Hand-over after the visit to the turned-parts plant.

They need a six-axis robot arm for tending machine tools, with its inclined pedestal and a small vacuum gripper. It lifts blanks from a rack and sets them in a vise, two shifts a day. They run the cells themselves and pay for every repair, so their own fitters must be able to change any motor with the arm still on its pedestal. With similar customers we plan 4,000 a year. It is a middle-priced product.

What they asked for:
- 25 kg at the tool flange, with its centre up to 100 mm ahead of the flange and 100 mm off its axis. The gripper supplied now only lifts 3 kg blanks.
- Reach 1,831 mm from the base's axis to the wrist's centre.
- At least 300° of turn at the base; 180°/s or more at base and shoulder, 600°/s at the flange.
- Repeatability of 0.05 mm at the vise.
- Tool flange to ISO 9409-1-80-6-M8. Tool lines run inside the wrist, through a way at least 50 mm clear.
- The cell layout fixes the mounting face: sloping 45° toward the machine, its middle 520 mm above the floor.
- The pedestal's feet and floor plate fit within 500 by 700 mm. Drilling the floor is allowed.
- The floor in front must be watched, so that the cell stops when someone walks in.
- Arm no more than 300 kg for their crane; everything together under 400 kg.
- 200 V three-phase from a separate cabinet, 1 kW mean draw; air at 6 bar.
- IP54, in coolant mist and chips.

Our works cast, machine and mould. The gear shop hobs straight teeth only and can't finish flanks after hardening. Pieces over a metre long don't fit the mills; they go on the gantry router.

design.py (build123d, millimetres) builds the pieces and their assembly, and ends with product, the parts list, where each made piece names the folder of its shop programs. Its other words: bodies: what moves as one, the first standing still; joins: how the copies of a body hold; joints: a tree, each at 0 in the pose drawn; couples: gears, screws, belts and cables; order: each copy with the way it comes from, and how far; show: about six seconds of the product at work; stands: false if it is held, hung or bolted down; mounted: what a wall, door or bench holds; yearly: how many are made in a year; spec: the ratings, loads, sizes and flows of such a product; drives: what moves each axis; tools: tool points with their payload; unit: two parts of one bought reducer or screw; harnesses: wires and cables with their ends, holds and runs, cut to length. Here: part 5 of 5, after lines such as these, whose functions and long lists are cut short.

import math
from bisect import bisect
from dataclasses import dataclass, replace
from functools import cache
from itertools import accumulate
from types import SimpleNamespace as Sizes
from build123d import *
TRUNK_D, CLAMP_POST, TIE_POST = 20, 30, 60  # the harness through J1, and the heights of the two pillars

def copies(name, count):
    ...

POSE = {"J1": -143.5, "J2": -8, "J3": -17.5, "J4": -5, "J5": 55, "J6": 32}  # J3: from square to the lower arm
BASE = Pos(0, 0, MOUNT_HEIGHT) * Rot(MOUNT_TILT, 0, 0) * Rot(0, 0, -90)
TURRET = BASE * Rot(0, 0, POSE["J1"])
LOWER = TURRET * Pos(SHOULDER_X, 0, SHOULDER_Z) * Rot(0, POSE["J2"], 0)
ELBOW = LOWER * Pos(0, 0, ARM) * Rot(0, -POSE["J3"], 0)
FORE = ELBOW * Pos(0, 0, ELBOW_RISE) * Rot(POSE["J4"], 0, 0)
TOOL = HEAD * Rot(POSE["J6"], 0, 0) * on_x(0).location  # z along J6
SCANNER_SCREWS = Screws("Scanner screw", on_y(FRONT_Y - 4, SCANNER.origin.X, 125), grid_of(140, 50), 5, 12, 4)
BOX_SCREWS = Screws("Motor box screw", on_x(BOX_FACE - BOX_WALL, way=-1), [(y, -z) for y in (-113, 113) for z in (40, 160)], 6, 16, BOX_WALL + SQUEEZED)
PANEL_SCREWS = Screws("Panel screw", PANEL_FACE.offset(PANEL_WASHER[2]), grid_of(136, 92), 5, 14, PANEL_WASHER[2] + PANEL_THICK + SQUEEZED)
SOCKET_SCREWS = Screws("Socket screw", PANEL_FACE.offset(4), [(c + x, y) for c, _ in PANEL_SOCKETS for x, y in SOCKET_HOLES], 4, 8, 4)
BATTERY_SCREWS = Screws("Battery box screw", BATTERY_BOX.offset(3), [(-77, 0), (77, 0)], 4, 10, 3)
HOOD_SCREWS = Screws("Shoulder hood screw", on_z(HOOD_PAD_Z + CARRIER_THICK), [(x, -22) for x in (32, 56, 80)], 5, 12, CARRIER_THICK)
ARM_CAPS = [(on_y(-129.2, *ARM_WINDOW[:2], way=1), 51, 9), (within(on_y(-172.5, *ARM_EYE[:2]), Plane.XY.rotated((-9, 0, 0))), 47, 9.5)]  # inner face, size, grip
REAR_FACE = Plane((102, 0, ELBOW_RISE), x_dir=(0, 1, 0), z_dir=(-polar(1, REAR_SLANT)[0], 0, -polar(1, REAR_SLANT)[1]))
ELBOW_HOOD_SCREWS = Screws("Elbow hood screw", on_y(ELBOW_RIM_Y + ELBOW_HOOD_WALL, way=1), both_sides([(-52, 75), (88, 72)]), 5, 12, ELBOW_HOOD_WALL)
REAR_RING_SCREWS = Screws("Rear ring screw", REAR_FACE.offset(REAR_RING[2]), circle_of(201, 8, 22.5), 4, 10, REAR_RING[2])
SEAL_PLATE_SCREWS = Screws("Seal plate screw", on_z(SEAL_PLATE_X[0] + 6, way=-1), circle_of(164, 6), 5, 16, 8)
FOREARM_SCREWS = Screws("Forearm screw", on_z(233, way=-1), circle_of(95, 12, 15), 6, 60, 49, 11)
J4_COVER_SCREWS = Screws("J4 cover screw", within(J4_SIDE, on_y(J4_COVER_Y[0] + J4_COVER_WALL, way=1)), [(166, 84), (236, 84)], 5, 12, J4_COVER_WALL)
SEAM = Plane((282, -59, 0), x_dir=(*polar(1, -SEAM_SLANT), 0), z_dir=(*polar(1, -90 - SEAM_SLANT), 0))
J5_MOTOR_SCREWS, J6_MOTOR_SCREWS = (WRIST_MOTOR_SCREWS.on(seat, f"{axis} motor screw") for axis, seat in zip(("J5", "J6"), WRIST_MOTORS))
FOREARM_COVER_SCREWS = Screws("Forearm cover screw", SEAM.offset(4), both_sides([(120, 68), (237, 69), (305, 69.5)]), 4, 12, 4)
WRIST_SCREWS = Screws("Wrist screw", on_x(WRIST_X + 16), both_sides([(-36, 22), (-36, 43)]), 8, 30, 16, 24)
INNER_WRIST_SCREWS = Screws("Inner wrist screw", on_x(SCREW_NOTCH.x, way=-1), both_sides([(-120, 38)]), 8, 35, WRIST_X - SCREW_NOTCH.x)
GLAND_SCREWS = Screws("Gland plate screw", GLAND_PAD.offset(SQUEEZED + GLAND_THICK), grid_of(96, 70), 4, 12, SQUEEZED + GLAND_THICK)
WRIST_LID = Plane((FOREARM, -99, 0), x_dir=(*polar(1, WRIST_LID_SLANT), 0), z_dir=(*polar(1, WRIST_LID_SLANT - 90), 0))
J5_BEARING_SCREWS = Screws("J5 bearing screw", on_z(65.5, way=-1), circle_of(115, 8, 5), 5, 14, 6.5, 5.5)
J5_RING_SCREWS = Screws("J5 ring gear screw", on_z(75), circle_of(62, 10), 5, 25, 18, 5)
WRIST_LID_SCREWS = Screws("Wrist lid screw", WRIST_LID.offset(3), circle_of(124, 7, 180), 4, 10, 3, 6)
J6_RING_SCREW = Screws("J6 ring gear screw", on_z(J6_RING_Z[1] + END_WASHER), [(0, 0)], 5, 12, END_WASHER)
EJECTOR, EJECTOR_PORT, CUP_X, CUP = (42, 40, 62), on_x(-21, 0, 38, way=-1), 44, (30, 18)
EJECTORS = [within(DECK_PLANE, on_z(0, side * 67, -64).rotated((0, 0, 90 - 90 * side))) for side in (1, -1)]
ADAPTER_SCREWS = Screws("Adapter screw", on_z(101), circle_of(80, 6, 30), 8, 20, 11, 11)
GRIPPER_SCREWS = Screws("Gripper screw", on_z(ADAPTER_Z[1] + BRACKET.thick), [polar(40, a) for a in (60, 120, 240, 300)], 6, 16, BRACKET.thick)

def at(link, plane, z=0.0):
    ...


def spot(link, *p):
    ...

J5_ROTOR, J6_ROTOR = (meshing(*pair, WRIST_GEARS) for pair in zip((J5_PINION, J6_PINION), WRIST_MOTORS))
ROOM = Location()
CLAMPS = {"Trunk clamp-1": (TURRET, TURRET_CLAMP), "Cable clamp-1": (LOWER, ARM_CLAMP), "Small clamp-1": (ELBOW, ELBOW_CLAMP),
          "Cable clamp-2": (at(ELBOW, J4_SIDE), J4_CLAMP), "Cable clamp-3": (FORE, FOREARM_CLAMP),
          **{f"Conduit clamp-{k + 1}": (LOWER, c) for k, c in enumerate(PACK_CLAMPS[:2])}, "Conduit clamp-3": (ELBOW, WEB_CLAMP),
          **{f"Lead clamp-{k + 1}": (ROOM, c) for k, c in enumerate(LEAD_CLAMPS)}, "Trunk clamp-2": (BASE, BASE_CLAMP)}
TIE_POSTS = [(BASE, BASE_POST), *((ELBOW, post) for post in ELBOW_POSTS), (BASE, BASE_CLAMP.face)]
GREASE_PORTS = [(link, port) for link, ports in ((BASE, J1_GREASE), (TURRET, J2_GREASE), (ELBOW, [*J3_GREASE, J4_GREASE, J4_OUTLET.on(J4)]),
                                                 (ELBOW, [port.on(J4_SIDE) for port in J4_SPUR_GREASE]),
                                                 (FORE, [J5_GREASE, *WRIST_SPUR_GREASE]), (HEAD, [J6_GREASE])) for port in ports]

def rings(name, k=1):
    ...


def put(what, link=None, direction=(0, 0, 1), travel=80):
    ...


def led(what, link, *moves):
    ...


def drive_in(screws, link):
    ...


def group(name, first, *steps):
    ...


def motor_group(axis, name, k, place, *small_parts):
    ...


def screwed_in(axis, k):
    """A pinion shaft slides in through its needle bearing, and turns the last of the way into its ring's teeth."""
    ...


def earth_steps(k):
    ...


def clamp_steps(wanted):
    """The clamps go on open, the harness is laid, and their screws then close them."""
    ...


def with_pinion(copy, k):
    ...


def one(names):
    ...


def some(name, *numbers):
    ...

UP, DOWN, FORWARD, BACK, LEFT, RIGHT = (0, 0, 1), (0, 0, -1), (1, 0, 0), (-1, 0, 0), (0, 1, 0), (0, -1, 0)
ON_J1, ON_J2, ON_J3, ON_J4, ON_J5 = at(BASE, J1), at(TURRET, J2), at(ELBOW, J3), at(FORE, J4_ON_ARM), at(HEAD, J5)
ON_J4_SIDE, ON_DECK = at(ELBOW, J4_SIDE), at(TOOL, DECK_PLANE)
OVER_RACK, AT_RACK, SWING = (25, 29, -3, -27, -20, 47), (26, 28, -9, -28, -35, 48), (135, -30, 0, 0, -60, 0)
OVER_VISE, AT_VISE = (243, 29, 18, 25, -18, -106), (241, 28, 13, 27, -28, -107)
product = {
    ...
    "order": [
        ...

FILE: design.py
        group("wrist", "Wrist arm-1", put(rings("J5 bearing"), ON_J5, DOWN), drive_in(J5_BEARING_SCREWS, ON_J5), put("@head", ON_J5, DOWN), put("J5 ring gear-1", ON_J5),
              drive_in(J5_RING_SCREWS, ON_J5), put("J6 ring gear-1", ON_J5), put("End washer-2", ON_J5), drive_in(J6_RING_SCREW, ON_J5),
              put(some("Needle bearing", 2, 3), FORE, BACK, 180), screwed_in("J5", 2), screwed_in("J6", 3),
              put("@lid", at(FORE, WRIST_LID)), drive_in(WRIST_LID_SCREWS, FORE)),
        motor_group("J5", "Wrist motor", 1, at(FORE, J5_ROTOR), *with_pinion("Small motor O-ring-2", 2)),
        motor_group("J6", "Wrist motor", 2, at(FORE, J6_ROTOR), *with_pinion("Small motor O-ring-3", 3)),
        group("forearm", "Forearm-1", put(copies("Wrist dowel", 2), ON_J4), *(led([f"@{axis} motor"], FORE, (BACK, 41), (RIGHT, 110)) for axis in ("J5", "J6")),
              drive_in(J5_MOTOR_SCREWS, FORE), drive_in(J6_MOTOR_SCREWS, FORE), put("@wrist", ON_J4), drive_in(WRIST_SCREWS, FORE), drive_in(INNER_WRIST_SCREWS, FORE)),
        put("@forearm", ON_J4), drive_in(FOREARM_SCREWS, ON_J4),
        group("seal plate", "Seal plate-1", put("J4 rear seal-1", ON_J4)), put("@seal plate", ON_J4, DOWN, 100), drive_in(SEAL_PLATE_SCREWS, ON_J4),
        put("Rear ring-1", at(ELBOW, REAR_FACE), UP, 30), drive_in(REAR_RING_SCREWS, ELBOW),
        # gripper, then the covers over the harnesses
        put("Flange dowel-1", TOOL), put("Gripper adapter-1", TOOL), drive_in(ADAPTER_SCREWS, TOOL), put("Conduit bush-1", TOOL),
        put("Gripper bracket-1", TOOL), drive_in(GRIPPER_SCREWS, TOOL),
        *(group(f"ejector {k}", f"Ejector-{k}", put(f"Cup holder-{k}", at(TOOL, e), FORWARD, 15)) for k, e in enumerate(EJECTORS, 1)),
        *(put(f"@ejector {k}", ON_DECK, UP, 20) for k in (1, 2)), put(copies("Ejector screw", 4), ON_DECK), put(copies("Suction cup", 2), ON_DECK, DOWN, 20),
        *(put(f"Grease plug-{k}", at(link, port.face), UP, 20) for k, (link, port) in enumerate(GREASE_PORTS, 1)),
        *earth_steps(1),
        *(put(f"Tie post-{k}", at(*p), UP, 30) for k, p in enumerate(TIE_POSTS, 1)),
        *(put(f"Clamp post-{k}", at(link, c.face), UP, 30) for k, (link, c) in enumerate((p for p in CLAMPS.values() if p[1].post == CLAMP_POST), 1)),
        *clamp_steps(lambda link: link is not ROOM), put("Arm window cap-1", at(LOWER, ARM_CAPS[0][0]), UP, 15), put("Arm eye cap-1", at(LOWER, ARM_CAPS[1][0]), UP, 15),
        put("Battery box-1", BASE, LEFT), drive_in(BATTERY_SCREWS, BASE), put("Motor box gasket-1", BASE, BACK, 170), put("Motor box-1", BASE, BACK, 170), drive_in(BOX_SCREWS, BASE),
        group("panel", "Connector panel-1", put(one("Panel socket, Signal socket"), BASE, BACK), drive_in(SOCKET_SCREWS, BASE), *earth_steps(3)),
        put("Panel gasket-1", BASE, BACK), put("@panel", BASE, BACK), put(copies("Panel lock washer", 4), BASE, BACK), drive_in(PANEL_SCREWS, BASE),
        *(put(copy, FORE, RIGHT) for copy in one("Gland gasket, Gland plate")), drive_in(GLAND_SCREWS, FORE), put("Gland grommet-1", FORE, RIGHT),
        *(put(copy, at(FORE, SEAM)) for copy in one("Cover gasket, Forearm cover")), drive_in(FOREARM_COVER_SCREWS, FORE),
        led(["Elbow hood-1"], ELBOW, (LEFT, 45), (DOWN, 9), (LEFT, 100)), drive_in(ELBOW_HOOD_SCREWS, ELBOW),
        put("J4 cover-1", ON_J4_SIDE, LEFT), drive_in(J4_COVER_SCREWS, ELBOW),
        # the pedestal is welded, levelled and anchored; the finished arm is then craned onto its dowels
        group("pedestal", "Floor plate-1", put(["Front wall-1", "Back wall-1"], ROOM), put(copies("Gusset", 3), ROOM, RIGHT), put("Cheek-1", ROOM, BACK), put("Cheek-2", ROOM, FORWARD),
              put("Nose plate-1", ROOM, RIGHT), put("Top plate-1", BASE), put([*copies("Base dowel", 2), *copies("Rest pin", 2)], BASE), put(copies("Levelling foot", 4), ROOM, DOWN, 60),
              put(copies("Anchor rod", 4), ROOM, DOWN, 110),
              *(led(some(name, *pair), ROOM, (UP, 60), (out, 200)) for name in ("Foot nut", "Anchor washer", "Anchor nut") for pair, out in (((1, 2), RIGHT), ((3, 4), LEFT))),
              put(["Safety scanner-1", *copies("Scanner cap", 2)], ROOM, RIGHT, 220), drive_in(SCANNER_SCREWS, ROOM), put("Grommet-1", ROOM, LEFT, 30)),
        put("@pedestal", BASE, DOWN), *(led(some("Anchor screw", *pair), BASE, (UP, 50), (out, 250)) for pair, out in (((1, 2), LEFT), ((3, 4), RIGHT))),
        *earth_steps(2), *clamp_steps(lambda link: link is ROOM),
        group("hood", "Shoulder hood-1", put("Hood carrier-1", TURRET, DOWN, 240), put(copies("Hood boss screw", 4), TURRET, DOWN, 240)),
        put("@hood", TURRET, (0, 0.25, 1), 300), drive_in(HOOD_SCREWS, TURRET),
    ],
    "show": [{"move": dict(zip(POSE, angles)), "seconds": seconds} for angles, seconds in (
        (OVER_RACK, 1.0), (AT_RACK, 0.4), (OVER_RACK, 0.4), (SWING, 1.1), (OVER_VISE, 1.2), (AT_VISE, 0.4), (OVER_VISE, 0.4), (SWING, 1.2), ((0,) * 6, 1.3))],
    "stands": False,
    "mounted": [*copies("Levelling foot", 4), *copies("Anchor rod", 4)],
    # 250 kg of arm; the pedestal (107 kg) and the gripper (1 kg) are estimates. The watts are the mean over a working cycle.
    "spec": {"grams": 358000, "volts": 200, "watts": 1000, "ip": 54,
             "flows": [{"of": "air", "bar": 6, "in": spot(at(at(TOOL, e), EJECTOR_PORT), 0, 0, -2), "out": spot(at(at(TOOL, e), EJECTOR_PORT), 0, 0, 2 - EJECTOR[0]), "bore": 3} for e in EJECTORS]},
}
